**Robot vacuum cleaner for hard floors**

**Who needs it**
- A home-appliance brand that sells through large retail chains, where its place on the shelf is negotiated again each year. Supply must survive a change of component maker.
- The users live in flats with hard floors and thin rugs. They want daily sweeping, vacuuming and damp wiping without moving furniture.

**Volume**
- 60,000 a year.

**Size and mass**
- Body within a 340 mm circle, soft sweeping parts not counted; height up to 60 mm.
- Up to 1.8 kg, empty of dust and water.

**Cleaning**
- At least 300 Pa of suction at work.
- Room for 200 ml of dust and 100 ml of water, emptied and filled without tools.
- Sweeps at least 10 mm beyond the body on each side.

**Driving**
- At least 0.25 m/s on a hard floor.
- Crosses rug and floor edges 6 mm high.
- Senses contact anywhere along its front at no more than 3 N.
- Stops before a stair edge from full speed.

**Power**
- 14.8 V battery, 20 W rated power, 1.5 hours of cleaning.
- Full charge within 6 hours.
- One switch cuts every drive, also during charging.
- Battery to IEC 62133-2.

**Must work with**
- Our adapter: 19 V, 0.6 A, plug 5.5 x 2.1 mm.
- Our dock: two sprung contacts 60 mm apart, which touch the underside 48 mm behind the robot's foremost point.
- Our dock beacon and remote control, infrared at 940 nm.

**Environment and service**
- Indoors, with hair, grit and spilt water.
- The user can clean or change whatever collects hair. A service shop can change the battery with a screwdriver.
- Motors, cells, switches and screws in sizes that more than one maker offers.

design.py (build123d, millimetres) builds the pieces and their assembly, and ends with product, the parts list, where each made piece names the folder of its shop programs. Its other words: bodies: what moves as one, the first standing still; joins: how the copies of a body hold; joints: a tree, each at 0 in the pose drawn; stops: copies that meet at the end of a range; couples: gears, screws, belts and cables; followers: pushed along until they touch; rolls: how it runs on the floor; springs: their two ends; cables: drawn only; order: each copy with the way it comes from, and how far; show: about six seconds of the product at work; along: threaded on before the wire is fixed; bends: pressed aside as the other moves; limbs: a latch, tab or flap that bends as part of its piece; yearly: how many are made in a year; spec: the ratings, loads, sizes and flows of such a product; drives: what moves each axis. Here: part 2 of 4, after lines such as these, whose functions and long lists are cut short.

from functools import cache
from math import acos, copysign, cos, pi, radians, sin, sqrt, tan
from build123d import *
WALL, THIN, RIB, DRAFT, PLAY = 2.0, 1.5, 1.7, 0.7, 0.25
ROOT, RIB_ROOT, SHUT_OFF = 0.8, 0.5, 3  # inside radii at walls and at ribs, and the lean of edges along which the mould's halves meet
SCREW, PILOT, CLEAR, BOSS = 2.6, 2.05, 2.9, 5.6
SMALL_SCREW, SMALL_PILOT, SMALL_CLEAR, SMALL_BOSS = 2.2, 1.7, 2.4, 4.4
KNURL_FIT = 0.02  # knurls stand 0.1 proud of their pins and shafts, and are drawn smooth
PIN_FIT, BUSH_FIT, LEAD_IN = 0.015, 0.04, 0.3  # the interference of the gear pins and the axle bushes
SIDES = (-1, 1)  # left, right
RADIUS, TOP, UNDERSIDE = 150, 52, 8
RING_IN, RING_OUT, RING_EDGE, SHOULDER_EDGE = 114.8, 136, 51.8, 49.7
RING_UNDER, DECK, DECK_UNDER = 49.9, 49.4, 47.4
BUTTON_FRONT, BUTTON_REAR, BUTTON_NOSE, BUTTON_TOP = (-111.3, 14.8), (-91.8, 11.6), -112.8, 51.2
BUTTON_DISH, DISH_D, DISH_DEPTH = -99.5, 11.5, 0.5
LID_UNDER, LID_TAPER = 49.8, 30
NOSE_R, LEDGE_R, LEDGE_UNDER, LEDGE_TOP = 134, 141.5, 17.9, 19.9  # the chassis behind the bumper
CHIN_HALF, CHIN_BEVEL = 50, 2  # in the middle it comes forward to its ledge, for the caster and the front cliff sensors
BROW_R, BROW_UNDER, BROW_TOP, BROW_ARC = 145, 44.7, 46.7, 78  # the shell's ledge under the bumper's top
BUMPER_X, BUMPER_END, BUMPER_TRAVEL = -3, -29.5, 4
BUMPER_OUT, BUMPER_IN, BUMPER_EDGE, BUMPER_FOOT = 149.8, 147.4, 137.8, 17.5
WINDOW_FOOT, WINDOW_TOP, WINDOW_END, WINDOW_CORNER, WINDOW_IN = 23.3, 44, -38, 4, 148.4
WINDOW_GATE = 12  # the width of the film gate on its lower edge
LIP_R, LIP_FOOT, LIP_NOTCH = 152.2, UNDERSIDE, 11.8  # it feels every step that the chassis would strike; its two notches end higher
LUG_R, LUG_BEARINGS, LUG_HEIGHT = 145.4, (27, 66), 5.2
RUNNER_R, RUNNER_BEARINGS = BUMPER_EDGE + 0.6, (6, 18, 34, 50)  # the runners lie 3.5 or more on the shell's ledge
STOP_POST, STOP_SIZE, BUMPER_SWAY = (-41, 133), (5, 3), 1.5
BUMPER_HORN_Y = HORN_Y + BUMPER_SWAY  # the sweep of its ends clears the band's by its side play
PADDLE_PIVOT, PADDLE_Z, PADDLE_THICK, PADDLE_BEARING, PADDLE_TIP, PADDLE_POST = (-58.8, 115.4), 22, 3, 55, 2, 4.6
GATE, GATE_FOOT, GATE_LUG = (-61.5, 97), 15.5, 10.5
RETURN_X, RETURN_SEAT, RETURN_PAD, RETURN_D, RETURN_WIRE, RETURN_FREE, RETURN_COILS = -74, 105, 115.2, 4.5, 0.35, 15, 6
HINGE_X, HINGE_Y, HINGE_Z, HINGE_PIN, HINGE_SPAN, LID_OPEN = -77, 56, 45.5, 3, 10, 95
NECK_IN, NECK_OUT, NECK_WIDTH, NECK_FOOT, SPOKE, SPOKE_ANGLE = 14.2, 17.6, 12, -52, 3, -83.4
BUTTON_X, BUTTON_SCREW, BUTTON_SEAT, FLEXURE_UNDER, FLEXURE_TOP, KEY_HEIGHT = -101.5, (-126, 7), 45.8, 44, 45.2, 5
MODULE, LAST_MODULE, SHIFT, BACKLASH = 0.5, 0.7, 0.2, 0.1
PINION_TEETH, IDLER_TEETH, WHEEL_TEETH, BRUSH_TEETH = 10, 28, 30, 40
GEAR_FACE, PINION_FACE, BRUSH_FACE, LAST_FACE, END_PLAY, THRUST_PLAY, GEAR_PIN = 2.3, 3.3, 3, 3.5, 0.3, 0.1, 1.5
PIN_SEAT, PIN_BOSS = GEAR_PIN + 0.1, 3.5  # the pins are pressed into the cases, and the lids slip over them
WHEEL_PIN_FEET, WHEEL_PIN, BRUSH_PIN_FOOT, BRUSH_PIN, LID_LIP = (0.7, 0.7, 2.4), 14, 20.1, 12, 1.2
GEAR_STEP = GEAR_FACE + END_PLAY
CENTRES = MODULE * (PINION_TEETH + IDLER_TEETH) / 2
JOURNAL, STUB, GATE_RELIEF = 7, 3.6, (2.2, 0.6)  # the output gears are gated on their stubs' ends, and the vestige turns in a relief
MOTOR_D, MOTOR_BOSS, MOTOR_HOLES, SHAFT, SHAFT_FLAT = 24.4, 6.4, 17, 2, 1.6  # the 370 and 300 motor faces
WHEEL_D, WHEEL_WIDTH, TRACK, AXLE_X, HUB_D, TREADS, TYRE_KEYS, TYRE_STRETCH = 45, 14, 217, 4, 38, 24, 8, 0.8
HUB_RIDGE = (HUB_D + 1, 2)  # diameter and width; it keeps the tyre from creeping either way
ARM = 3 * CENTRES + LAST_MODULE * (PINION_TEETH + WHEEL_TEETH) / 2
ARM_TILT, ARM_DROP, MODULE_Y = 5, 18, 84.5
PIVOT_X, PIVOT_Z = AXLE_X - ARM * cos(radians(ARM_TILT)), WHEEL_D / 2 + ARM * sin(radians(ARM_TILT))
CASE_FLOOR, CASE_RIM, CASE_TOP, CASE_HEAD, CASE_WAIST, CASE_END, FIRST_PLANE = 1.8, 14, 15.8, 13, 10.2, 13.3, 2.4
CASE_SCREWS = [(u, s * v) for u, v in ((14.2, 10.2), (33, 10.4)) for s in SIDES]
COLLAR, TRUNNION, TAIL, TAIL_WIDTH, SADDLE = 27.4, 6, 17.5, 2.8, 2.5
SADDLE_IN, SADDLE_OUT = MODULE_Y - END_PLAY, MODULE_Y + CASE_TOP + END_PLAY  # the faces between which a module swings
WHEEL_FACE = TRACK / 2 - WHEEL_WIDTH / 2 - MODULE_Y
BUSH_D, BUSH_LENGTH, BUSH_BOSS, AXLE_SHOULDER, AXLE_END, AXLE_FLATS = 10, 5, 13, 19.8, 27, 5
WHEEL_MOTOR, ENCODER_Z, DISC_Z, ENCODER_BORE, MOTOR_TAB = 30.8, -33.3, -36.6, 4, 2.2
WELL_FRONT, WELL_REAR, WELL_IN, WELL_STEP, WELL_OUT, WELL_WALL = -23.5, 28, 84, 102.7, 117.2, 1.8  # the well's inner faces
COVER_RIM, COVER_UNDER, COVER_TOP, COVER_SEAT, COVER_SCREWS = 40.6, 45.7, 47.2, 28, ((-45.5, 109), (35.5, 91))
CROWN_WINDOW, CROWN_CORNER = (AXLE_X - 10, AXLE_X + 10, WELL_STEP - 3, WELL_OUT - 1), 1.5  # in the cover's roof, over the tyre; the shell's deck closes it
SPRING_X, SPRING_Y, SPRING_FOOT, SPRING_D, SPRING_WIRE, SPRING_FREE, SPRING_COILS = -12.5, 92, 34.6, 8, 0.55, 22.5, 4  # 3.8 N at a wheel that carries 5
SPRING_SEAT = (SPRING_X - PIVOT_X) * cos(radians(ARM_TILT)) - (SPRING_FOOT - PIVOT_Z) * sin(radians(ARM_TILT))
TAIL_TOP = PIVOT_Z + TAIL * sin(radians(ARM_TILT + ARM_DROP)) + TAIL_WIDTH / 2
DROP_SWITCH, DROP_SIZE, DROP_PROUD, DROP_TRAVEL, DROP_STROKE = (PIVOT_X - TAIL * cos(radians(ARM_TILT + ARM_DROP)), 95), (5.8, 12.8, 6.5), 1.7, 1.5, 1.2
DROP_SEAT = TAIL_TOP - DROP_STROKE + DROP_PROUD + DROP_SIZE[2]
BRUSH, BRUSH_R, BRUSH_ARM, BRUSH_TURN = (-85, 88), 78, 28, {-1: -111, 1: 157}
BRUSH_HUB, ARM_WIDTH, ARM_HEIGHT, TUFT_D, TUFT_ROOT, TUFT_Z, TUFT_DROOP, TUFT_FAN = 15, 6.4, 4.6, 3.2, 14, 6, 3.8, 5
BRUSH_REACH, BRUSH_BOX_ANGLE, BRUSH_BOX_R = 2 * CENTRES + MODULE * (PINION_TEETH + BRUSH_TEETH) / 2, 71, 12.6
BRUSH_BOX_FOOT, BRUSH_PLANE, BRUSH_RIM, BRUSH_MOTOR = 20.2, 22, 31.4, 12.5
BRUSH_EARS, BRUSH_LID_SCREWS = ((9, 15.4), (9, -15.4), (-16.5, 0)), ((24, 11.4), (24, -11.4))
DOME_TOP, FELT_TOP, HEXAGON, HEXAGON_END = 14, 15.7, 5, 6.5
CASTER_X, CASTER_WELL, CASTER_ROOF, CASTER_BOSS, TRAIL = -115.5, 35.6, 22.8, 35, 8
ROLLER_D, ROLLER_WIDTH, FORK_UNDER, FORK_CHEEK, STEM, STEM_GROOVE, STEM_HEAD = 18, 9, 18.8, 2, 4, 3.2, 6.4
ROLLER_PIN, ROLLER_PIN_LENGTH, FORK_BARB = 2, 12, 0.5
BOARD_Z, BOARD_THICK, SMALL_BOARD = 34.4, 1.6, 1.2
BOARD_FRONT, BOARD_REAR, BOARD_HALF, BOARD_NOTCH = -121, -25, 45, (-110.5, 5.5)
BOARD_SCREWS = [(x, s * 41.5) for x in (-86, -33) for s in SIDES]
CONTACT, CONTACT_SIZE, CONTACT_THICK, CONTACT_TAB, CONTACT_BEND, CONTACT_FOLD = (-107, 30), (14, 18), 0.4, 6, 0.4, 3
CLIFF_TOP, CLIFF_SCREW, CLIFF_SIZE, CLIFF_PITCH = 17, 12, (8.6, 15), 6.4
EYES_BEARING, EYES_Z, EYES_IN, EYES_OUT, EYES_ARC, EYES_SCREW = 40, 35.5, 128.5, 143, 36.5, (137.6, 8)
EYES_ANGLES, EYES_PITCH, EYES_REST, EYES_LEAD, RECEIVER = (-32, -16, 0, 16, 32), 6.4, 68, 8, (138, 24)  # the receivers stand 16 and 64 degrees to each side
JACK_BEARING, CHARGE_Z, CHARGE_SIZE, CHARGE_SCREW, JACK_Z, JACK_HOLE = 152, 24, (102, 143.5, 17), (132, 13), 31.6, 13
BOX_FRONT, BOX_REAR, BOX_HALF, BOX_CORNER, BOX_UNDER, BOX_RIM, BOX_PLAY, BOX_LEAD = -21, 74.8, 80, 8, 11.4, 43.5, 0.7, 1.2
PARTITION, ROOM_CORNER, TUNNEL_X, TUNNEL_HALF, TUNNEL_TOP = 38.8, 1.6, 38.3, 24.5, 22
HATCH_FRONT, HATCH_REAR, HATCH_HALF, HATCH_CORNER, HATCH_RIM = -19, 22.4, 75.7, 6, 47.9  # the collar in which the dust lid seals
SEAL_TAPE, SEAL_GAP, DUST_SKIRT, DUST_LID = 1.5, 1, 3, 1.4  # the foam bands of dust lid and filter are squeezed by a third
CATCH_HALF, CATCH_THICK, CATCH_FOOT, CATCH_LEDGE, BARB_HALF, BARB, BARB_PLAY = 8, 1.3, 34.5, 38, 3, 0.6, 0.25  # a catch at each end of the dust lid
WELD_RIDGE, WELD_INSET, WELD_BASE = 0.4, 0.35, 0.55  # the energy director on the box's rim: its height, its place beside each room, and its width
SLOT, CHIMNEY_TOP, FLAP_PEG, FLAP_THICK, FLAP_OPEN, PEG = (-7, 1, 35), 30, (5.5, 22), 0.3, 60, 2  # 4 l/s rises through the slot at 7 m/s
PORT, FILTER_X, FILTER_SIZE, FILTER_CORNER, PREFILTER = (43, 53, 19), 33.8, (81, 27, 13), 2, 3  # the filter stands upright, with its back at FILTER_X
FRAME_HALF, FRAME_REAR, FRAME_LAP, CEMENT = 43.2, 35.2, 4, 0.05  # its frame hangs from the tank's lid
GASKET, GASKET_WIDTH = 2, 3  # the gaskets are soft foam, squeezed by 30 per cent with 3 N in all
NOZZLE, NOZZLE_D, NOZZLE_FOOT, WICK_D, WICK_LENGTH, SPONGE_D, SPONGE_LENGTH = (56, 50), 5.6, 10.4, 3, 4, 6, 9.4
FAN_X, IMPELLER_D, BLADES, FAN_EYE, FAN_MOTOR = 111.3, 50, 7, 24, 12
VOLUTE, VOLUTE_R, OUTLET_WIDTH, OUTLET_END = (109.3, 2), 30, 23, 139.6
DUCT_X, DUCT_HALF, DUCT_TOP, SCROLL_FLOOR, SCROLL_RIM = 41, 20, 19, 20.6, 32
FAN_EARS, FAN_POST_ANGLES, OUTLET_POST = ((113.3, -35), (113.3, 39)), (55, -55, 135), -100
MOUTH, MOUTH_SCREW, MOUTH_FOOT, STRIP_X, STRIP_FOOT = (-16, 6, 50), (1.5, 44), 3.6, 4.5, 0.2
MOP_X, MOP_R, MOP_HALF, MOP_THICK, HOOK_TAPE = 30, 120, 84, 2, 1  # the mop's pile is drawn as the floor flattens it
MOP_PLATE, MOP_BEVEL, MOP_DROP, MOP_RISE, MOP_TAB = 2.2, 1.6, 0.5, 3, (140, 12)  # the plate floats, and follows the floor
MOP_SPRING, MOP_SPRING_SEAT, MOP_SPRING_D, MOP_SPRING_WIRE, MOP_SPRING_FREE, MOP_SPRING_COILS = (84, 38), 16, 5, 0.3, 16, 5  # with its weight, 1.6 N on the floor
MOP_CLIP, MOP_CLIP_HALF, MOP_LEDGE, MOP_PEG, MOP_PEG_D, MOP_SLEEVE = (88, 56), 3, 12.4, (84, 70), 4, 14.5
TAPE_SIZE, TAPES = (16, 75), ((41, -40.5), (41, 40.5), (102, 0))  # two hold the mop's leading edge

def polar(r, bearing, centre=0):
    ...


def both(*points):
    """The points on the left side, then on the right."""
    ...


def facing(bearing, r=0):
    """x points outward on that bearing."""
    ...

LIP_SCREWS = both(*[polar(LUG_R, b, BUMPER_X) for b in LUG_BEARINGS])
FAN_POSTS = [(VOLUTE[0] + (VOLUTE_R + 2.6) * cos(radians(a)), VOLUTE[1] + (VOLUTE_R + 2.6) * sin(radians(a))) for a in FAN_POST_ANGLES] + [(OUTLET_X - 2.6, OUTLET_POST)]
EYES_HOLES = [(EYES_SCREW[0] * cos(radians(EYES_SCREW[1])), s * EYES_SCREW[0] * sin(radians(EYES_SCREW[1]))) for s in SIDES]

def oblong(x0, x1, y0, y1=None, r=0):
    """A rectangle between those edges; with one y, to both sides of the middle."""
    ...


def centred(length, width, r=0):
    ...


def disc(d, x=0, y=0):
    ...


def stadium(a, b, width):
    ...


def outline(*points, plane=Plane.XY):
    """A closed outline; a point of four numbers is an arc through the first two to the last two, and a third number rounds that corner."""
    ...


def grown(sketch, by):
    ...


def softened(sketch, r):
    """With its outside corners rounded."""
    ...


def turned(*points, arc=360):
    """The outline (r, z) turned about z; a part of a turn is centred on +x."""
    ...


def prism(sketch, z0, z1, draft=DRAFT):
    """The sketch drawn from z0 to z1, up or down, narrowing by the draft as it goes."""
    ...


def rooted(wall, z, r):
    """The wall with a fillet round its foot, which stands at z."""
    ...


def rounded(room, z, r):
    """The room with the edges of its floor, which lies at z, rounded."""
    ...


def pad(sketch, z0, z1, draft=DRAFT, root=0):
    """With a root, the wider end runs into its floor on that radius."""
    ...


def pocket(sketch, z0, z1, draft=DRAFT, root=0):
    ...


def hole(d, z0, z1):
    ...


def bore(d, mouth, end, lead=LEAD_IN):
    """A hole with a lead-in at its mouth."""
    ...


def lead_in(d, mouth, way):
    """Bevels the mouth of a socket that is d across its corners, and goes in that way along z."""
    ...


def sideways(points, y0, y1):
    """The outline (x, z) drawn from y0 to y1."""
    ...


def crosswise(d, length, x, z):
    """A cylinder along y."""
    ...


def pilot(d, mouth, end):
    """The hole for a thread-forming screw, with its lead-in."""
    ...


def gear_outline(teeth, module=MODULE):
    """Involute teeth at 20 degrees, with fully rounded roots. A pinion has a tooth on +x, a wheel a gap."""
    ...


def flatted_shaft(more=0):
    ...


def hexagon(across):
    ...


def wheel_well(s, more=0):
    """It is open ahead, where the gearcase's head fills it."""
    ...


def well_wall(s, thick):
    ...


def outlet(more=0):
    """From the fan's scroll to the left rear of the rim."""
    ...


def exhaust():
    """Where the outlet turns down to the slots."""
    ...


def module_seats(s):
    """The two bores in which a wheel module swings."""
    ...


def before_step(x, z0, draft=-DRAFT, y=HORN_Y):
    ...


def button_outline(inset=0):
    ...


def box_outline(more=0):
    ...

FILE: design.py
def make_hinge_arm():
    """About its pin, which lies along z; y is up in the robot."""
    height, half = LID_UNDER - HINGE_Z, NECK_WIDTH / 2
    with BuildPart() as arm:
        with BuildSketch(mode=Mode.PRIVATE) as neck:
            Circle(NECK_OUT)
            Circle(NECK_IN, mode=Mode.SUBTRACT)
            add(oblong(0, NECK_OUT, SPOKE / 2).rotate(Axis.Z, SPOKE_ANGLE) & disc(2 * NECK_OUT))
            add(oblong(-30, 30, -30, -SPOKE / 2).rotate(Axis.Z, SPOKE_ANGLE), mode=Mode.SUBTRACT)
            add(oblong(-30, 30, height, 30), mode=Mode.SUBTRACT)
            Circle(HINGE_PIN / 2 + 1)
            add(oblong(NECK_IN + 1, NECK_FOOT - HINGE_X, height - SPOKE, height))
        for s in SIDES:
            pad(neck.sketch, 0, s * half)
            pad(disc(HINGE_PIN), s * half, s * HINGE_SPAN)
        add(Solid.make_cylinder(1, 1.8, Plane((NECK_FOOT - 3 - HINGE_X, height - 1, 0), z_dir=(0, 1, 0))))
    return arm.part


def make_button_cap():
    x, y = BUTTON_SCREW
    with BuildPart() as cap:
        pad(button_outline(0.3), FLEXURE_UNDER, BUTTON_TOP)
        pocket(button_outline(THIN), FLEXURE_UNDER, BUTTON_TOP - THIN, root=RIB_ROOT)
        with Locations((BUTTON_DISH, 0, BUTTON_TOP)):
            add(turned((0, -DISH_DEPTH), (DISH_D / 4, -0.75 * DISH_DEPTH, DISH_D / 2, 0), (DISH_D / 2, 1), (0, 1)), mode=Mode.SUBTRACT)
        pad(disc(3, BUTTON_X), BUTTON_TOP - THIN, BOARD_Z + BOARD_THICK + KEY_HEIGHT, root=RIB_ROOT)
        for s in SIDES:
            pad(oblong(x, BUTTON_NOSE + 1.4, s * (y - 1.2), s * (y + 1.2)), FLEXURE_UNDER, FLEXURE_TOP, 0)
        pad(stadium((x, -y), (x, y), 5.4), FLEXURE_UNDER, BUTTON_SEAT, 0)
        with Locations(*both(BUTTON_SCREW)):
            hole(SMALL_CLEAR, FLEXURE_UNDER, BUTTON_SEAT)
    return cap.part


# ---- Bumper
def window_band(inner, inset):
    """The window's room from that radius outward; its edges are bevelled, and rounded at the ends."""
    low, high, bevel = WINDOW_FOOT + inset, WINDOW_TOP - inset, 0.07
    r0, r1 = inner - BUMPER_OUT, 1
    band = Pos(BUMPER_X, 0) * facing(0) * turned((inner, low - bevel * r0), (BUMPER_OUT + r1, low - bevel * r1), (BUMPER_OUT + r1, high + bevel * r1), (inner, high + bevel * r0), arc=170)
    side = Plane.XZ * oblong(-200, WINDOW_END - inset, low - 0.2, high + 0.2, WINDOW_CORNER + 0.5 - inset)
    return band & Solid.extrude(side.face().moved(Pos(0, -200)), (0, 400, 0))


def make_bumper():
    under = SHOULDER_EDGE - 2.1
    with BuildPart() as bumper:
        with Locations(Pos(BUMPER_X, 0) * facing(0)):
            add(turned((BUMPER_EDGE, RING_EDGE), (144, 51.05, BUMPER_OUT, SHOULDER_EDGE), (BUMPER_OUT, BUMPER_FOOT), (BUMPER_IN, BUMPER_FOOT), (BUMPER_IN, under), (BUMPER_EDGE, DECK), arc=170))
        add(before_step(BUMPER_END, 0, 0, BUMPER_HORN_Y), mode=Mode.INTERSECT)
        add(window_band(WINDOW_IN, 0), mode=Mode.SUBTRACT)
        add(window_band(BUMPER_IN - 1, THIN), mode=Mode.SUBTRACT)
        add(window_band(WINDOW_IN, -0.35) & prism(oblong(-200, 0, WINDOW_GATE / 2 + 0.5), 0, WINDOW_FOOT + 1, 0), mode=Mode.SUBTRACT)  # room for the window's gate stub
        # Lugs for the lip's screws, and runners that slide on the shell's ledge
        inside = prism(disc(2 * BUMPER_IN + 1, BUMPER_X), 0, 60, 0)
        for x, y in LIP_SCREWS:
            plan = Pos(x, y) * (disc(SMALL_BOSS + 0.2) + outline((0, -2.3), (0, 2.3), (-20, 2.6), (-20, -2.6)))
            slope = Solid.extrude(outline((x + 3, BUMPER_FOOT), (x + 3, BUMPER_FOOT + LUG_HEIGHT - 0.1), (x - 20, BUMPER_FOOT + LUG_HEIGHT + 0.2), (x - 20, BUMPER_FOOT), plane=Plane.XZ.offset(200)).face(), (0, 400, 0))
            add((prism(plan, BUMPER_FOOT, BUMPER_FOOT + 6, 0) & slope) & inside)
        with Locations(*LIP_SCREWS):
            pilot(SMALL_PILOT, BUMPER_FOOT, BUMPER_FOOT + 6)
        for x, y in both(*[polar(RUNNER_R, b, BUMPER_X) for b in RUNNER_BEARINGS]):
            runner = Plane.YZ * prism(oblong(y - 0.7, y + 0.7, BROW_TOP + 0.25, DECK + 0.1), x, x - 16, -DRAFT)
            runner -= sideways([(x - 0.8, BROW_TOP), (x + 0.5, BROW_TOP), (x + 0.5, BROW_TOP + 1.3)], y - 2, y + 2)
            add(runner & Pos(BUMPER_X, 0) * turned((100, 40), (BUMPER_IN + 0.5, 40), (BUMPER_IN + 0.5, under + 0.5), (BUMPER_EDGE, DECK + 0.5), (100, DECK + 0.5)))
    return bumper.part


def make_window():
    with BuildPart() as window:
        add(window_band(WINDOW_IN, 0.2))
        add(prism(disc(2 * BUMPER_OUT, BUMPER_X), 0, 60, 0), mode=Mode.INTERSECT)
    return window.part


def make_bumper_lip():
    under = BUMPER_FOOT - WALL
    with BuildPart() as lip:
        with Locations(Pos(BUMPER_X, 0) * facing(0)):
            add(turned((NOSE_R + 2, under), (NOSE_R + 2, BUMPER_FOOT), (LIP_R - 1, BUMPER_FOOT), (LIP_R, BUMPER_FOOT - 0.9), (LIP_R - 0.12, LIP_FOOT), (LIP_R - WALL, LIP_FOOT), (LIP_R - WALL - 0.1, under), arc=170))
        add(prism(oblong(BUMPER_END, 0, 200), BUMPER_FOOT, 0, -DRAFT), mode=Mode.SUBTRACT)
        pocket(disc(2 * (LEDGE_R + 1.9), BUMPER_X) & oblong(-200, 0, CHIN_HALF + BUMPER_SWAY + 1), under, BUMPER_FOOT, 0)  # room for the chassis' chin
        pocket(oblong(BUMPER_X - BUMPER_OUT + 0.2, BUMPER_X - BUMPER_IN + 0.4, 4, r=0.5), BUMPER_FOOT, BUMPER_FOOT - 0.4, 0)  # room for the bumper's gate stub
        with Locations(*both((-BUMPER_OUT, CONTACT[1]))):  # notches that let the dock's sprung contacts pass
            pocket(centred(20, CONTACT_SIZE[1] + 2 * BUMPER_SWAY), LIP_FOOT, LIP_NOTCH)
        with Locations(*both(STOP_POST)):
            pad(centred(*STOP_SIZE), BUMPER_FOOT, LEDGE_TOP + 0.5, 0)
        with Locations(*LIP_SCREWS):
            hole(SMALL_CLEAR, under, BUMPER_FOOT)
    return lip.part


PADDLE_END = [a - b for a, b in zip(polar(BUMPER_IN - PADDLE_TIP, PADDLE_BEARING, BUMPER_X), PADDLE_PIVOT)]


def make_paddle():
    """About its pivot: a finger that bears on the bumper, a peg that the spring sits snugly on, and a flag for the gate."""
    half, spring, seat = PADDLE_THICK / 2, RETURN_X - PADDLE_PIVOT[0], RETURN_PAD - PADDLE_PIVOT[1]
    flag = (GATE[0] - PADDLE_PIVOT[0] - 2.8, GATE[1] - PADDLE_PIVOT[1] + 0.5)
    with BuildPart() as paddle:
        pad(disc(PADDLE_POST + 3.6) + stadium((0, 0), PADDLE_END, 2 * PADDLE_TIP) + oblong(spring - 3, spring + 3, seat, seat + 2), -half, half, 0)
        peg = RETURN_D / 2 - RETURN_WIRE - 0.02
        with Locations(Pos(spring, seat) * Rot(90, 0, 0)):
            add(turned((0, -1), (peg, -1), (peg, 1.5), (peg - 0.7, 2.5), (0, 2.5)))
        pad(stadium((0, 0), flag, 4), -0.8, 0.8, 0)
        for s in SIDES:
            bore(PADDLE_POST + PLAY, s * half, 0)
    return paddle.part


def coil(outer, wire, length):
    with BuildPart() as spring:
        pad(disc(outer) - disc(outer - 2 * wire), 0, length, 0)
    return spring.part


def make_return_spring():
    return coil(RETURN_D, RETURN_WIRE, RETURN_PAD - RETURN_SEAT - 0.05)


# ---- Gears
def make_pinion():
    tip = MODULE * (PINION_TEETH / 2 + 1 + SHIFT)
    with BuildPart() as pinion:
        pad(gear_outline(PINION_TEETH), 0, PINION_FACE, 0)
        add(turned((tip + 0.5, PINION_FACE - 0.8), (tip + 0.5, PINION_FACE), (tip - 0.5, PINION_FACE)), mode=Mode.SUBTRACT)  # leads its teeth into mesh
        pocket(flatted_shaft(-KNURL_FIT), 0, PINION_FACE, 0)
        lead_in(SHAFT, 0, 1)
    return pinion.part


def compound_gear(module, face):
    with BuildPart() as gear:
        pad(gear_outline(IDLER_TEETH), 0, GEAR_FACE, 0)
        pad(gear_outline(PINION_TEETH, module), GEAR_FACE, GEAR_FACE + face, 0)
        for mouth in (0, GEAR_FACE + face):
            bore(GEAR_PIN + 0.1, mouth, GEAR_FACE)
    return gear.part


@cache
def make_compound_gear():
    return compound_gear(MODULE, PINION_FACE)


def make_third_gear():
    """Its pinion drives the wheel's gear, with 14 N on a tooth at the drive's peak."""
    return compound_gear(LAST_MODULE, LAST_FACE + END_PLAY)


def axle_flats(more=0):
    return disc(JOURNAL - 0.4 + more) & centred(AXLE_FLATS + more, 2 * JOURNAL)


def make_wheel_gear():
    """The last gear, in one with the wheel's axle."""
    with BuildPart() as gear:
        pad(gear_outline(WHEEL_TEETH, LAST_MODULE), LAST_PLANE, LAST_PLANE + LAST_FACE, 0)
        pad(disc(STUB), CASE_FLOOR + THRUST_PLAY, LAST_PLANE, -DRAFT)
        pad(disc(JOURNAL - 0.04), LAST_PLANE + LAST_FACE, AXLE_SHOULDER, 0.5)
        pad(axle_flats(), AXLE_SHOULDER, AXLE_END)
        pilot(PILOT, AXLE_END, LAST_PLANE + 1.4)
    return gear.part


def make_brush_gear():
    """The last gear, in one with the brush's shaft."""
    with BuildPart() as gear:
        pad(gear_outline(BRUSH_TEETH), BRUSH_PLANE, BRUSH_PLANE + BRUSH_FACE, 0)
        pad(disc(STUB), BRUSH_RIM - THRUST_PLAY, BRUSH_PLANE + BRUSH_FACE, -DRAFT)
        pad(disc(JOURNAL), BRUSH_PLANE, DOME_TOP - WALL)
        pad(hexagon(HEXAGON), DOME_TOP - WALL, HEXAGON_END)
        pocket(disc(2.4), HEXAGON_END, BRUSH_PLANE + 1.4)
    return gear.part


# ---- Wheel module
GEAR_AXES = [k * CENTRES for k in (1, 2, 3)]
*GEAR_LEVELS, LAST_PLANE = [FIRST_PLANE + k * GEAR_STEP for k in range(4)]
GEAR_TOPS = [z + GEAR_FACE + PINION_FACE for z in GEAR_LEVELS[:2]] + [LAST_PLANE + LAST_FACE]
BUSH_Z = LAST_PLANE + LAST_FACE + THRUST_PLAY


def gearcase_outline(inset=0):
    return disc(2 * (CASE_HEAD - inset)) + oblong(0, ARM, CASE_WAIST - inset) + disc(2 * (CASE_END - inset), ARM)


def with_ears(sketch, places, d=SMALL_BOSS + 0.2):
    return sketch + [disc(d, *at) for at in places]


def make_gearcase():
    with BuildPart() as case:
        pad(with_ears(gearcase_outline(), CASE_SCREWS) + disc(COLLAR + 2) + stadium((0, 0), (-TAIL, 0), TAIL_WIDTH), CASE_FLOOR, 0, -DRAFT)
        pad(gearcase_outline() + stadium((0, 0), (-TAIL, 0), TAIL_WIDTH), CASE_FLOOR, CASE_RIM)
        with Locations(*both(*[(SPRING_SEAT + s * (SPRING_D / 2 + 1.2), CASE_WAIST) for s in SIDES])):  # ribs that seat the spring
            pad(centred(1.3, 3), 0, CASE_RIM - 1)
        pocket(gearcase_outline(RIB), CASE_FLOOR, CASE_RIM, -DRAFT, RIB_ROOT)
        pad(disc(COLLAR) - disc(MOTOR_D + 0.3), 0, -3)
        with Locations(*CASE_SCREWS):
            pad(disc(SMALL_BOSS + 0.2), CASE_FLOOR, CASE_RIM)
            pilot(SMALL_PILOT, CASE_RIM, CASE_FLOOR)
        hole(MOTOR_BOSS + 0.1, 0, CASE_FLOOR)
        with Locations(*both((0, MOTOR_HOLES / 2))):
            hole(3.2, 0, CASE_FLOOR)
        for x, z, foot in zip(GEAR_AXES, GEAR_LEVELS, WHEEL_PIN_FEET):
            with Locations((x, 0)):
                pad(disc(PIN_BOSS), CASE_FLOOR, z - THRUST_PLAY)
                bore(GEAR_PIN - PIN_FIT, z - THRUST_PLAY, foot)
        with Locations((ARM, 0)):
            pad(disc(STUB + 3), CASE_FLOOR, CASE_FLOOR + 3)
            bore(STUB + 0.2, CASE_FLOOR + 3, CASE_FLOOR, 0.5)
            hole(GATE_RELIEF[0], CASE_FLOOR, CASE_FLOOR - GATE_RELIEF[1])
    return case.part


def make_gearcase_lid():
    """A lip in the case's head and waist locates it after the pins enter."""
    with BuildPart() as lid:
        pad(with_ears(gearcase_outline(0.1), CASE_SCREWS), CASE_RIM, CASE_TOP)
        head, waist = CASE_HEAD - RIB + 0.1, CASE_WAIST - RIB + 0.1
        add(facing(0) * turned((head, CASE_RIM), (head - 0.4, CASE_RIM - LID_LIP), (head - 1.4, CASE_RIM - LID_LIP), (head - 1.4, CASE_RIM), arc=250))
        for s in SIDES:
            pad(oblong(GEAR_AXES[1], GEAR_AXES[2], s * waist, s * (waist - 1.6)), CASE_RIM, CASE_RIM - LID_LIP, 15)
        pad(disc(TRUNNION), CASE_TOP, CASE_TOP + 3)
        pocket(disc(TRUNNION - 3), CASE_RIM, CASE_TOP + THIN)
        for x, z, foot in zip(GEAR_AXES, GEAR_TOPS, WHEEL_PIN_FEET):
            with Locations((x, 0)):
                pad(disc(PIN_BOSS), CASE_RIM, z + THRUST_PLAY)
                pad(disc(PIN_BOSS), CASE_RIM, foot + WHEEL_PIN + 1)
                bore(PIN_SEAT, z + THRUST_PLAY, foot + WHEEL_PIN + THRUST_PLAY, 0.5)
        with Locations((ARM, 0)):
            pad(disc(BUSH_BOSS), CASE_TOP, AXLE_SHOULDER - 0.2)
            bore(BUSH_D - BUSH_FIT, CASE_RIM, BUSH_Z + BUSH_LENGTH)
            hole(JOURNAL + 0.6, CASE_RIM, AXLE_SHOULDER)
        with Locations(*CASE_SCREWS):
            hole(SMALL_CLEAR, CASE_RIM, CASE_TOP)
    return lid.part


WHEEL_MIDDLE = WHEEL_FACE + WHEEL_WIDTH / 2


def make_wheel_hub():
    """A collar reaches over the bush's boss, to keep hair and grit out."""
    face, seat = WHEEL_FACE + WHEEL_WIDTH, AXLE_END + 1.6
    with BuildPart() as hub:
        for s in SIDES:
            pad(disc(HUB_D), WHEEL_MIDDLE, WHEEL_MIDDLE + s * WHEEL_WIDTH / 2)
            pad(disc(HUB_RIDGE[0]), WHEEL_MIDDLE, WHEEL_MIDDLE + s * HUB_RIDGE[1] / 2, 3)
            with PolarLocations(HUB_D / 2, TYRE_KEYS):
                pad(centred(1.8, 1.8), WHEEL_MIDDLE, WHEEL_MIDDLE + s * WHEEL_WIDTH / 2)
        # Six pockets between the ribs, which stop short of the gearcase's screws, and a groove round the axle's boss
        rim, collar = disc(HUB_D - 3.4), disc(BUSH_BOSS + 3.6)
        pocket(rim, WHEEL_FACE, WHEEL_FACE + 5, 2 * DRAFT)
        pad(collar, WHEEL_FACE + 5, CASE_TOP + 0.8, 2 * DRAFT)
        ribs = [centred(HUB_D, 1.1).rotate(Axis.Z, angle) for angle in (0, 60, 120)]
        for sector in (grown(rim, -0.2) - grown(collar, 0.05) - ribs).faces():
            pocket(softened(sector, 1), WHEEL_FACE + 5, face - 1.8, root=RIB_ROOT)
        pocket(disc(BUSH_BOSS + 1.15), CASE_TOP + 0.8, face - 1.8, root=RIB_ROOT)
        pad(disc(JOURNAL + 3), face - 1.8, AXLE_SHOULDER, root=RIB_ROOT)
        pocket(axle_flats(0.1), AXLE_SHOULDER, AXLE_END)
        lead_in(JOURNAL - 0.3, AXLE_SHOULDER, 1)
        hole(CLEAR, AXLE_END, seat)
        pocket(disc(BOSS + 0.1), face, seat)
    return hub.part


def make_tyre():
    with BuildPart() as tyre:
        with BuildSketch(Plane.XY.offset(WHEEL_FACE)):
            Circle(WHEEL_D / 2)
            Circle((HUB_D - TYRE_STRETCH) / 2, mode=Mode.SUBTRACT)
            with PolarLocations(HUB_D / 2, TYRE_KEYS):
                Rectangle(1.8, 1.8, mode=Mode.SUBTRACT)
            with PolarLocations(WHEEL_D / 2, TREADS, start_angle=180 / TREADS):
                Rectangle(2.4, 1.6, mode=Mode.SUBTRACT)
        extrude(amount=WHEEL_WIDTH)
        hole(HUB_RIDGE[0] - TYRE_STRETCH, WHEEL_MIDDLE - HUB_RIDGE[1] / 2, WHEEL_MIDDLE + HUB_RIDGE[1] / 2)
    return tyre.part


def make_suspension_spring():
    return coil(SPRING_D, SPRING_WIRE, COVER_UNDER - SPRING_FOOT)


def drop_channel(s):
    (x, y), (wide, long, _) = DROP_SWITCH, DROP_SIZE
    return prism(oblong(x - wide / 2, x + wide / 2, s * (SADDLE_IN - SADDLE - 2), s * (y + long / 2)), COVER_TOP, DROP_SEAT + 1.2, SHUT_OFF)


def make_right_wheel_cover():
    """The hood of the wheel's well."""
    (front, front_y), (rear, rear_y) = COVER_SCREWS
    (x, y), (wide, long, _), cup = DROP_SWITCH, DROP_SIZE, BOSS + 2.7
    inner = SADDLE_IN - SADDLE
    plan = wheel_well(1, THIN) + oblong(x, PIVOT_X + 14.2, inner - 0.7, WELL_STEP + THIN + 0.7) + stadium((front, y), (front, front_y), cup + 1.6) + stadium((WELL_REAR, rear_y), (rear, rear_y), cup + 1.6)
    with BuildPart() as cover:
        pad(plan, COVER_TOP, COVER_UNDER, 0)
        pad(well_wall(1, THIN), COVER_UNDER, COVER_RIM)
        hood = prism(wheel_well(1, THIN / 2), COVER_UNDER, COVER_RIM, 0)
        add(rooted(prism(well_wall(1, THIN), COVER_UNDER, COVER_RIM), COVER_UNDER, ROOT) & hood)
        # Caps of the two saddles, a rib over the gearcase's head, the stop at ride height, and the spring's cup
        pad(oblong(PIVOT_X - 10.5, PIVOT_X + 13.5, inner, SADDLE_IN), COVER_UNDER, PIVOT_Z + 8, root=RIB_ROOT)
        pad(oblong(PIVOT_X - 5.5, PIVOT_X + 4.6, SADDLE_OUT, SADDLE_OUT + SADDLE), COVER_UNDER, PIVOT_Z + 0.1, root=RIB_ROOT)
        add(module_seats(1), mode=Mode.SUBTRACT)
        pad(oblong(PIVOT_X - 0.7, PIVOT_X + 0.7, MODULE_Y + CASE_FLOOR + 0.5, SADDLE_OUT + 1), COVER_UNDER, PIVOT_Z + CASE_HEAD + 0.5, root=RIB_ROOT)
        pad(oblong(AXLE_X - 0.8, AXLE_X + 0.8, WELL_IN - 0.2, MODULE_Y + CASE_RIM), COVER_UNDER, WHEEL_D / 2 + CASE_END, root=RIB_ROOT)
        pad(disc(SPRING_D + 3.2, SPRING_X, SPRING_Y), COVER_UNDER, COVER_RIM, root=RIB_ROOT)
        pocket(disc(SPRING_D + 0.5, SPRING_X, SPRING_Y), COVER_UNDER, COVER_RIM, -DRAFT)
        pocket(oblong(*CROWN_WINDOW, r=CROWN_CORNER), COVER_UNDER, COVER_TOP)
        # The drop switch's pocket, with a channel for its cores, and beside it the stop at full drop
        end = y - long / 2 - 1.2
        pad(oblong(x - wide / 2 - 1.4, x + wide / 2 + 1.4, end - 0.2, y + long / 2 + 1.4), COVER_TOP, DROP_SEAT - 3)
        pad(oblong(x - 1, x + 1, MODULE_Y, end + 1), DROP_SEAT + 1.2, TAIL_TOP)
        add(drop_channel(1), mode=Mode.SUBTRACT)
        with Locations(DROP_SWITCH):
            pocket(centred(wide + 0.15, long + 0.15), DROP_SEAT - 3, DROP_SEAT, 0)
            pocket(centred(1.6, long - 1.2), DROP_SEAT, DROP_SEAT + 1.2, 0)
        pad(stadium((PIVOT_X - 4, SADDLE_OUT + 1.2), (front, front_y), 1.4) + oblong(WELL_REAR + 1, rear, rear_y - 0.7, rear_y + 0.7), COVER_UNDER, COVER_RIM)
        with Locations(*COVER_SCREWS):
            pad(disc(cup + 0.3), COVER_UNDER, COVER_SEAT, root=RIB_ROOT)
            pocket(disc(BOSS + 0.3), COVER_TOP, COVER_SEAT + 1.6)
            hole(CLEAR, COVER_SEAT, COVER_TOP)
    return cover.part


def make_left_wheel_cover():
    with BuildPart() as cover:
        add(make_right_wheel_cover().mirror(Plane.XZ))
    return cover.part


def make_encoder_board():
    with BuildPart() as board:
        pad(disc(MOTOR_D), 0, SMALL_BOARD, 0)
        hole(ENCODER_BORE, 0, SMALL_BOARD)
        with Locations(*both((0, MOTOR_HOLES / 2))):
            hole(MOTOR_TAB, 0, SMALL_BOARD)
    return board.part


# ---- Brush drive
BRUSH_LEVELS = [BRUSH_PLANE + GEAR_FACE + PINION_FACE + k * GEAR_STEP for k in (1, 0)]  # upper faces of the compound gears
BRUSH_MOTOR_Z = BRUSH_RIM + THIN


def brush_box_outline(inset=0):
    return stadium((0, 0), (BRUSH_REACH, 0), 2 * (BRUSH_BOX_R - inset))


def make_brush_case():
    floor = BRUSH_BOX_FOOT + THIN
    with BuildPart() as case:
        pad(with_ears(brush_box_outline(), BRUSH_LID_SCREWS) + [stadium((x, y), (x + 3 * (y == 0), 0.8 * y), 5.6) for x, y in BRUSH_EARS], floor, BRUSH_BOX_FOOT, -DRAFT)
        pad(brush_box_outline(), floor, BRUSH_RIM)
        pocket(brush_box_outline(THIN + 0.1), floor, BRUSH_RIM, -DRAFT, RIB_ROOT)
        with Locations(*BRUSH_LID_SCREWS):
            pad(disc(SMALL_BOSS + 0.2), floor, BRUSH_RIM)
            pilot(SMALL_PILOT, BRUSH_RIM, floor)
        for x, z in zip(GEAR_AXES, BRUSH_LEVELS):
            with Locations((x, 0)):
                pad(disc(PIN_BOSS), floor, z - GEAR_FACE - PINION_FACE - THRUST_PLAY)
                pad(disc(PIN_BOSS), BRUSH_BOX_FOOT, BRUSH_PIN_FOOT - 1)
                bore(GEAR_PIN - PIN_FIT, z - GEAR_FACE - PINION_FACE - THRUST_PLAY, BRUSH_PIN_FOOT)
        with Locations((BRUSH_REACH, 0)):
            pad(disc(JOURNAL + 3.6), BRUSH_BOX_FOOT, FELT_TOP)
            pad(disc(JOURNAL + 3), floor, BRUSH_PLANE - THRUST_PLAY, 0)
            pocket(disc(JOURNAL + 0.2), BRUSH_PLANE, FELT_TOP)
            lead_in(JOURNAL + 0.2, BRUSH_PLANE - THRUST_PLAY, -1)
        with Locations(*BRUSH_EARS):
            hole(SMALL_CLEAR, BRUSH_BOX_FOOT, floor)
    return case.part

def make_brush_case_lid():
    """A lip inside the case's wall locates it after the pins enter."""
    with BuildPart() as lid:
        pad(with_ears(brush_box_outline(0.1), BRUSH_LID_SCREWS), BRUSH_RIM, BRUSH_MOTOR_Z, 0)
        lip = brush_box_outline(THIN + 0.05) - brush_box_outline(THIN + 1.4)
        pad(lip - oblong(-4, BRUSH_LID_SCREWS[0][0] + 3.5, BRUSH_BOX_R), BRUSH_RIM, BRUSH_RIM - LID_LIP, 12)
        hole(MOTOR_BOSS + 0.1, BRUSH_RIM, BRUSH_MOTOR_Z)
        with Locations(*both((0, MOTOR_HOLES / 2))):
            hole(2.2, BRUSH_RIM, BRUSH_MOTOR_Z)
        for x, z in zip(GEAR_AXES, BRUSH_LEVELS):
            with Locations((x, 0)):
                pad(disc(PIN_BOSS), BRUSH_RIM, z + THRUST_PLAY)
                bore(PIN_SEAT, z + THRUST_PLAY, BRUSH_PIN_FOOT + BRUSH_PIN + THRUST_PLAY, 0.5)
        with Locations((BRUSH_REACH, 0)):
            pad(disc(STUB + 3), BRUSH_RIM, BRUSH_RIM - 3)
            bore(STUB + PLAY, BRUSH_RIM - 3, BRUSH_RIM, 0.5)
            hole(GATE_RELIEF[0], BRUSH_RIM, BRUSH_RIM + GATE_RELIEF[1])
        with Locations(*BRUSH_LID_SCREWS):
            hole(SMALL_CLEAR, BRUSH_RIM, BRUSH_MOTOR_Z)
    return lid.part


def make_felt_washer():
    with BuildPart() as washer:
        pad(disc(JOURNAL + 7) - disc(JOURNAL), 0, 2, 0)
    return washer.part


TUFTS = [Rot(0, 0, 120 * k) * Pos(0, 0, TUFT_Z) * Rot(0, 90 + TUFT_DROOP, 0) for k in range(3)]  # z runs out along the tuft


def make_brush_hub():
    with BuildPart() as hub:
        add(turned((0, TUFT_Z - 3), (BRUSH_HUB / 2 - 1, TUFT_Z - 3), (BRUSH_HUB / 2, TUFT_Z - 0.5), (BRUSH_HUB / 2 - 0.4, UNDERSIDE), (5, UNDERSIDE + 0.6), (4.6, DOME_TOP - WALL - 0.4), (0, DOME_TOP - WALL - 0.4)))
        wide, high = ARM_WIDTH / 2, ARM_HEIGHT / 2
        with Locations(*TUFTS):
            pad(outline((-high, 0.8 - wide), (0, -wide), (high, 0.8 - wide), (high, wide - 0.8), (0, wide), (-high, wide - 0.8)), 5, BRUSH_ARM, 0)
            hole(TUFT_D, TUFT_ROOT, BRUSH_ARM)
        pocket(hexagon(HEXAGON - 0.3), DOME_TOP - WALL, HEXAGON_END, 0)
        lead_in(HEXAGON + 0.8, DOME_TOP - WALL - 0.4, -1)
    return hub.part


def make_tuft():
    """Nylon bristles from a fused root."""
    neck = BRUSH_ARM + 8
    with BuildPart() as tuft:
        pad(disc(TUFT_D), TUFT_ROOT, neck, 0)
        for k in range(-3, 4):
            root, tip = Vector(0.55 * (-1) ** k * (abs(k) < 3), 0.31 * k, neck - 1), Vector(0.2 * (-1) ** k, TUFT_FAN * k / 3.5, BRUSH_R - 0.2)
            add(Solid.make_cylinder(0.62, (tip - root).length, Plane(root, z_dir=tip - root)))
    return tuft.part


# ---- Caster
FORK_HALF, FORK_EYE, FORK_EYE_Z = ROLLER_WIDTH / 2 + END_PLAY, ROLLER_PIN + 0.15, ROLLER_D / 2 - 0.05
STEM_CLIP, STEM_CLIP_WIDTH = CASTER_BOSS + END_PLAY, 0.65  # DIN 6799 groove
STEM_FOOT, STEM_END = FORK_UNDER - 1.2, STEM_CLIP + 2.2
STEM_PROFILE = [(0, STEM_FOOT), (STEM_HEAD / 2 - 0.2, STEM_FOOT), (STEM_HEAD / 2, STEM_FOOT + 0.2), (STEM_HEAD / 2, FORK_UNDER), (STEM / 2, FORK_UNDER), (STEM / 2, STEM_END - 0.3), (STEM / 2 - 0.3, STEM_END), (0, STEM_END)]


def make_caster_fork():
    """The roller's pin rides up a ramp in each cheek and snaps into its eye; it is prised out from below for cleaning."""
    axle, end = ROLLER_D / 2, ROLLER_PIN_LENGTH / 2
    with BuildPart() as fork:
        pad(disc(CASTER_WELL - 2), FORK_UNDER, FORK_UNDER + WALL, 0)
        add(turned((0, FORK_UNDER + WALL), (STEM / 2 + 2, FORK_UNDER + WALL), (STEM / 2 + 2, CASTER_ROOF - 1), (STEM / 2 + 1, CASTER_ROOF), (0, CASTER_ROOF)))
        side = sideways([(TRAIL - 6.5, FORK_UNDER), (TRAIL - 3, axle - 1.5), (TRAIL, axle - 3.8, TRAIL + 3, axle - 1.5), (TRAIL + 3.5, FORK_UNDER)], -10, 10)
        for s in SIDES:
            add(prism(oblong(0, 2 * TRAIL, s * FORK_HALF, s * (FORK_HALF + FORK_CHEEK + 0.3)), FORK_UNDER, 0) & side)
        ramp = [(end + 0.3, axle - 4), (end - FORK_BARB, axle - 1.4), (end - FORK_BARB, axle)]
        extrude(outline(*ramp, *[(-y, z) for y, z in ramp[::-1]], plane=Plane.YZ.offset(TRAIL)), amount=FORK_EYE / 2 - 0.02, both=True, mode=Mode.SUBTRACT)
        add(crosswise(FORK_EYE, 20, TRAIL, FORK_EYE_Z), mode=Mode.SUBTRACT)
        bore(STEM - 3 * KNURL_FIT, FORK_UNDER, CASTER_ROOF)
    return fork.part


def make_caster_roller():
    r, half = ROLLER_D / 2, ROLLER_WIDTH / 2
    with BuildPart() as roller:
        add(turned((0, -half), (r - 0.9, -half), (r, 0, r - 0.9, half), (0, half)))
        for s in SIDES:
            pocket(disc(2 * r - 4.4) - disc(ROLLER_PIN + 3), s * half, s * 0.9)
            bore(ROLLER_PIN - KNURL_FIT, s * half, 0)
    return roller.part


def make_caster_stem():
    with BuildPart() as stem:
        add(turned(*STEM_PROFILE))
        pocket(disc(STEM + 1) - disc(STEM_GROOVE), STEM_CLIP, STEM_CLIP + STEM_CLIP_WIDTH, 0)
    return stem.part


# ---- Sensors and boards
def make_cliff_holder():
    """Two cells with a baffle between them, and an ear."""
    with BuildPart() as holder:
        pad(centred(*CLIFF_SIZE), CLIFF_TOP, UNDERSIDE + 0.4)
        pad(oblong(-3, 3, 0, CLIFF_SCREW + 3, 1), CLIFF_TOP, CLIFF_TOP - THIN)
        with Locations(*both((0, CLIFF_PITCH / 2 + 0.2))):
            pocket(centred(CLIFF_SIZE[0] - 2.6, CLIFF_PITCH - 0.8), CLIFF_TOP, UNDERSIDE)
        pocket(disc(SMALL_CLEAR, 0, CLIFF_SCREW), CLIFF_TOP - THIN, CLIFF_TOP, 0)
    return holder.part


CLIFF_BOARD = (-4.5, 4.5, -15.2, 14.6)


def make_cliff_board():
    """It lies parts down, so its y is the holder's -y."""
    with BuildPart() as board:
        pad(oblong(*CLIFF_BOARD) - disc(SMALL_CLEAR, 0, -CLIFF_SCREW), 0, SMALL_BOARD, 0)
    return board.part


def ring_sector(r0, r1, half):
    at = lambda r, a: (r * cos(radians(a)), r * sin(radians(a)))
    return outline(at(r1, -half), (r1, 0, *at(r1, half)), at(r0, half), (r0, 0, *at(r0, -half)))


def make_obstacle_board():
    with BuildPart() as board:
        pad(ring_sector(EYES_IN, EYES_OUT, EYES_ARC), 0, SMALL_BOARD, 0)
        with Locations(*EYES_HOLES):
            hole(SMALL_CLEAR, 0, SMALL_BOARD)
    return board.part


def make_sensor_carrier():
    """Clamps an obstacle board, the remote receivers stand in its two windows."""
    foot, top = EYES_Z + SMALL_BOARD, BROW_UNDER - 0.1
    with BuildPart() as carrier:
        pad(ring_sector(EYES_IN + 5, EYES_OUT + 2, EYES_ARC), top, top - 1.4)
        with Locations(*[Rot(0, 0, a) * Pos(0, k * EYES_PITCH) for a in EYES_ANGLES for k in (-1, 0, 1)]):
            pad(oblong(EYES_OUT - 5, EYES_OUT + 1.5, 0.6), top - 1.4, foot)
        with Locations(*[Rot(0, 0, s * RECEIVER[1]) for s in SIDES]):
            pocket(oblong(RECEIVER[0] - 1.8, RECEIVER[0] + 4.6, 3.4, r=0.5), top, top - 1.4, 0)
        with Locations(*EYES_HOLES):
            pad(disc(SMALL_BOSS + 3.2), top - 1.4, foot)
            pocket(disc(SMALL_BOSS + 0.6), top, foot + 1.4)
            hole(SMALL_CLEAR, foot, top)
    return carrier.part


MAIN_BOARD = [(BOARD_REAR, BOARD_HALF), (BOARD_FRONT + 4, BOARD_HALF), (BOARD_FRONT, BOARD_HALF - 6), (BOARD_FRONT, BOARD_NOTCH[1]), BOARD_NOTCH]


def main_board_outline():
    with BuildSketch() as sketch:
        add(outline(*MAIN_BOARD, *[(x, -y) for x, y in MAIN_BOARD[::-1]]))
        fillet(sketch.vertices(), 1.5)
    return sketch.sketch


def make_main_board():
    with BuildPart() as board:
        pad(main_board_outline(), 0, BOARD_THICK, 0)
        with Locations(*BOARD_SCREWS):
            hole(CLEAR, 0, BOARD_THICK)
    return board.part


def make_charge_board():
    with BuildPart() as board:
        pad(oblong(*CHARGE_SIZE), 0, BOARD_THICK, 0)
        with Locations(*both(CHARGE_SCREW)):
            hole(CLEAR, 0, BOARD_THICK)
    return board.part


# ---- Fan
FAN_MOTOR_Z, IMPELLER_TOP = SCROLL_RIM + THIN, SCROLL_RIM - 2.3


def volute(more=0):
    return disc(2 * (VOLUTE_R + more), *VOLUTE) + outlet(more)


def make_fan_scroll():
    """The scroll's floor runs forward as the roof of the air duct, and its outlet opens downward into the exhaust's shaft."""
    with BuildPart() as scroll:
        plate = with_ears(volute(RIB), FAN_POSTS) + oblong(DUCT_X - WALL, VOLUTE[0], DUCT_HALF + 3, r=2) + [stadium(ear, (ear[0], 0.8 * ear[1]), BOSS + 1.4) for ear in FAN_EARS]
        pad(plate, SCROLL_FLOOR, DUCT_TOP, -DRAFT)
        pad(volute(RIB), SCROLL_FLOOR, SCROLL_RIM)
        pocket(softened(volute(), 1.2), SCROLL_FLOOR, SCROLL_RIM, -DRAFT, ROOT)
        with Locations(*FAN_POSTS):
            pad(disc(SMALL_BOSS + 0.2), SCROLL_FLOOR, SCROLL_RIM)
            pilot(SMALL_PILOT, SCROLL_RIM, SCROLL_FLOOR)
        pocket(oblong(*PORT, r=2) + disc(FAN_EYE, FAN_X) + grown(exhaust(), -1), DUCT_TOP, SCROLL_FLOOR, 0)
        with Locations(*FAN_EARS):
            hole(CLEAR, DUCT_TOP, SCROLL_FLOOR)
    return scroll.part


def make_fan_cover():
    with BuildPart() as cover:
        pad(with_ears(volute(RIB - 0.1), FAN_POSTS), SCROLL_RIM, FAN_MOTOR_Z, 0)
        pad(disc(2 * VOLUTE_R - 0.2, *VOLUTE) - disc(2 * VOLUTE_R - 2.6, *VOLUTE), SCROLL_RIM, SCROLL_RIM - 1.2)
        pocket(disc(MOTOR_BOSS + 0.1, FAN_X), SCROLL_RIM, FAN_MOTOR_Z, 0)
        with Locations(*both((FAN_X, MOTOR_HOLES / 2))):
            hole(2.2, SCROLL_RIM, FAN_MOTOR_Z)
        with Locations(*FAN_POSTS):
            hole(SMALL_CLEAR, SCROLL_RIM, FAN_MOTOR_Z)
    return cover.part


def make_impeller():
    """Backward-curved blades; it turns anticlockwise seen from above."""
    back, r0, r1 = IMPELLER_TOP - 1.3, FAN_EYE / 2 - 1, IMPELLER_D / 2 - 0.8
    at = lambda r, a: (r * cos(radians(a)), r * sin(radians(a)))
    with BuildPart() as impeller:
        pad(disc(IMPELLER_D), IMPELLER_TOP, back)
        pad(disc(6.4), back, back - 4, 8)
        with BuildSketch(mode=Mode.PRIVATE) as blade:
            SlotArc(Edge.make_three_point_arc(at(r0, 0), at((r0 + r1) / 2, -27), at(r1, -45)), 1.3)
        with PolarLocations(0, BLADES):
            pad(blade.sketch, back, SCROLL_FLOOR + 0.7)
        pocket(flatted_shaft(-KNURL_FIT), back - 4, IMPELLER_TOP, 0)
        lead_in(SHAFT, IMPELLER_TOP, -1)
    return impeller.part


def frame_gasket(opening):
    x0, x1, half = opening
    with BuildPart() as gasket:
        pad(oblong(x0 - GASKET_WIDTH, x1 + GASKET_WIDTH, half + GASKET_WIDTH, r=4) - oblong(*opening, r=2), 0, GASKET, 0)
    return gasket.part


def make_fan_gasket():
    return frame_gasket(PORT)


def make_mouth_gasket():
    return frame_gasket(SLOT)


# ---- Suction mouth and mop
def make_suction_mouth():
    """All that hangs low lies where the tyres have already lifted it over an edge, and its front is ramped."""
    under, (front, rear, half), cheek = UNDERSIDE - THIN, MOUTH, SLOT[2] + 2
    with BuildPart() as mouth:
        pad(oblong(*MOUTH, r=3), UNDERSIDE, under)
        pad(oblong(STRIP_X - THIN, STRIP_X, half - 3), under, MOUTH_FOOT)
        for s in SIDES:  # cheeks that funnel the dirt in
            pad(stadium((front + 2, s * (half - 4)), (SLOT[0], s * cheek), THIN) + stadium((SLOT[0], s * cheek), (STRIP_X - 1, s * cheek), THIN), under, MOUTH_FOOT)
        add(sideways([(front - 1, UNDERSIDE - 0.2), (SLOT[0], MOUTH_FOOT), (front - 1, MOUTH_FOOT)], -half - 1, half + 1), mode=Mode.SUBTRACT)
        with Locations(*both(MOUTH_SCREW)):
            pad(disc(SMALL_BOSS + 0.6), under, MOUTH_FOOT - 0.6)
            pilot(SMALL_PILOT, UNDERSIDE, MOUTH_FOOT - 0.6)
        pocket(oblong(*SLOT, r=2), UNDERSIDE, under, -30)
    return mouth.part


STRIP = (2 * (MOUTH[2] - 3), UNDERSIDE - THIN - STRIP_FOOT)


def make_trailing_strip():
    with BuildPart() as strip:
        pad(centred(*STRIP, 0.5), 0, 1, 0)
    return strip.part


def mop_outline(more=0):
    with BuildSketch() as sketch:
        add(disc(2 * (MOP_R + more)) & oblong(MOP_X - more, 200, MOP_HALF + more))
        fillet(sketch.vertices().filter_by(lambda v: abs(v.Y) > 1), 10 + more)
    return sketch.sketch


MOP_TOP, MOP_RIM, MOP_BARB = MOP_THICK + MOP_PLATE, UNDERSIDE - MOP_RISE, MOP_LEDGE + MOP_DROP


def clip_room(s):
    """A clip's flanks lean as the steel does that forms its barb."""
    x, y = MOP_CLIP
    return prism(oblong(x - MOP_CLIP_HALF, x + MOP_CLIP_HALF, s * (y - 1), s * (y + 3.2)), MOP_THICK, MOP_BARB + 3, SHUT_OFF)


def make_mop_plate():
    """It lies on the whole mop, and its bevelled edge rides up over what it meets."""
    bevel = MOP_THICK + MOP_BEVEL
    with BuildPart() as plate:
        pad(mop_outline(MOP_BEVEL), bevel, MOP_THICK, 45)
        pad(mop_outline(MOP_BEVEL) + oblong(MOP_R - 5, *MOP_TAB, r=4), bevel, MOP_RIM, 0)  # with a tab to pull it off by
        pocket(mop_outline(), MOP_TOP, MOP_RIM, 0)
        with Locations(*TAPES):
            pocket(centred(TAPE_SIZE[0] + 0.4, TAPE_SIZE[1] + 0.4), MOP_THICK, MOP_THICK + HOOK_TAPE, 0)
        with Locations(*both(NOZZLE)):  # sockets for the sponges
            pad(disc(SPONGE_D + 2.6), MOP_TOP, MOP_RIM + 2)
            bore(SPONGE_D - 0.4, MOP_RIM + 2, MOP_THICK)
        with Locations(*both(MOP_PEG)):
            pad(disc(MOP_PEG_D), MOP_TOP, MOP_SLEEVE, 0.5)
            pad(disc(MOP_PEG_D - 0.2), MOP_SLEEVE, MOP_SLEEVE + 0.8, 30)
            pocket(disc(1.8), MOP_THICK, MOP_SLEEVE - 3.5)
        with Locations(*both(MOP_SPRING)):  # spigots, on which the springs sit snugly and stay when the plate is pulled off
            spigot = MOP_SPRING_D / 2 - MOP_SPRING_WIRE - 0.02
            add(turned((0, MOP_TOP), (spigot, MOP_TOP), (spigot, MOP_TOP + 2), (spigot - 0.6, MOP_TOP + 3), (0, MOP_TOP + 3)))
            pocket(disc(2), MOP_THICK, MOP_TOP + THIN)
        for s in SIDES:  # clips, each with a window under its barb, whose ramp of 45 degrees lets both go at about 15 N
            x, y = MOP_CLIP
            clip = [(0.2, MOP_TOP), (1.45, MOP_TOP), (1.45, MOP_BARB - 0.15), (2.2, MOP_BARB + 0.6), (2.2, MOP_BARB + 1), (1.3, MOP_BARB + 2.7), (0.35, MOP_BARB + 2.7)]
            add(Solid.extrude(outline(*[(s * (y + u), z) for u, z in clip], plane=Plane.YZ).face(), (RADIUS, 0, 0)) & clip_room(s))
            pocket(oblong(x - MOP_CLIP_HALF - 0.5, x + MOP_CLIP_HALF + 0.5, s * (y + 1.45), s * (y + 4)), MOP_THICK, MOP_TOP, 0)
    return plate.part


def make_mop_spring():
    return coil(MOP_SPRING_D, MOP_SPRING_WIRE, MOP_SPRING_SEAT - MOP_TOP)


def make_mop():
    with BuildPart() as mop:
        pad(mop_outline(), 0, MOP_THICK, 0)
    return mop.part


# ---- Dust and water box
BOX_FLOOR, TANK_TOP = BOX_UNDER + THIN, BOX_RIM + THIN
CATCH_X, CATCH_Y = (HATCH_FRONT + HATCH_REAR) / 2, HATCH_HALF + THIN + BARB + 0.2  # a barb clears the collar, and rides down the box's wall
FILTER_Z = BOX_RIM - 0.1 - SEAL_GAP - FILTER_SIZE[1] / 2
FILTER_PLACE = Plane((FILTER_X, 0, FILTER_Z), x_dir=(0, 1, 0), z_dir=(-1, 0, 0)).location


def hatch(more=0):
    return oblong(HATCH_FRONT - more, HATCH_REAR + more, HATCH_HALF + more, r=HATCH_CORNER + more)


def catch_channels(y, more=0, r=0):
    """In both ends of the box, from y outward."""
    half = CATCH_HALF + 0.8 + more
    return Sketch() + [oblong(CATCH_X - half, CATCH_X + half, s * y, s * 100, r) for s in SIDES]


def tunnel():
    return rounded(prism(oblong(TUNNEL_X, BOX_REAR + 5, TUNNEL_HALF, r=1), BOX_UNDER, TUNNEL_TOP), TUNNEL_TOP, ROOT)


def air_shaft(more=0):
    """Behind the filter, down to the port."""
    return oblong(PARTITION - 4, PORT[1] + 0.5 + more, PORT[2] + 0.5 + more, r=2 + more)


def dust_room():
    """Two short walls lap the filter's frame, and part the dust from the clean air behind it."""
    laps = [oblong(FRAME_REAR - FRAME_LAP, 100, s * (FRAME_HALF + CEMENT), s * (FRAME_HALF + CEMENT + 1.2)) for s in SIDES]
    return softened((box_outline(-THIN) & oblong(-50, PARTITION, 100)) - catch_channels(CATCH_Y - BARB - 1.7, THIN, 2.5) - laps, ROOM_CORNER)


def tank_room(beyond=0):
    """All of it, or what lies beyond that y to each side."""
    room = (box_outline(-THIN) & oblong(PARTITION + 1.25, 100, 100)) - air_shaft(1.25)
    return Sketch() + [softened(face, ROOM_CORNER) for face in (room - oblong(0, 100, beyond) if beyond else room).faces()]


def energy_director():
    """A ridge round each room, drawn as moulded; it melts into the lid."""
    rooms, top = [grown(room, WELD_INSET) for room in (dust_room() + air_shaft(), tank_room())], BOX_RIM + WELD_RIDGE
    ridge = prism(grown(rooms[0], WELD_BASE) + grown(rooms[1], WELD_BASE), BOX_RIM, top, 30)
    return ridge.cut(*[prism(room, BOX_RIM, top, -30) for room in rooms])
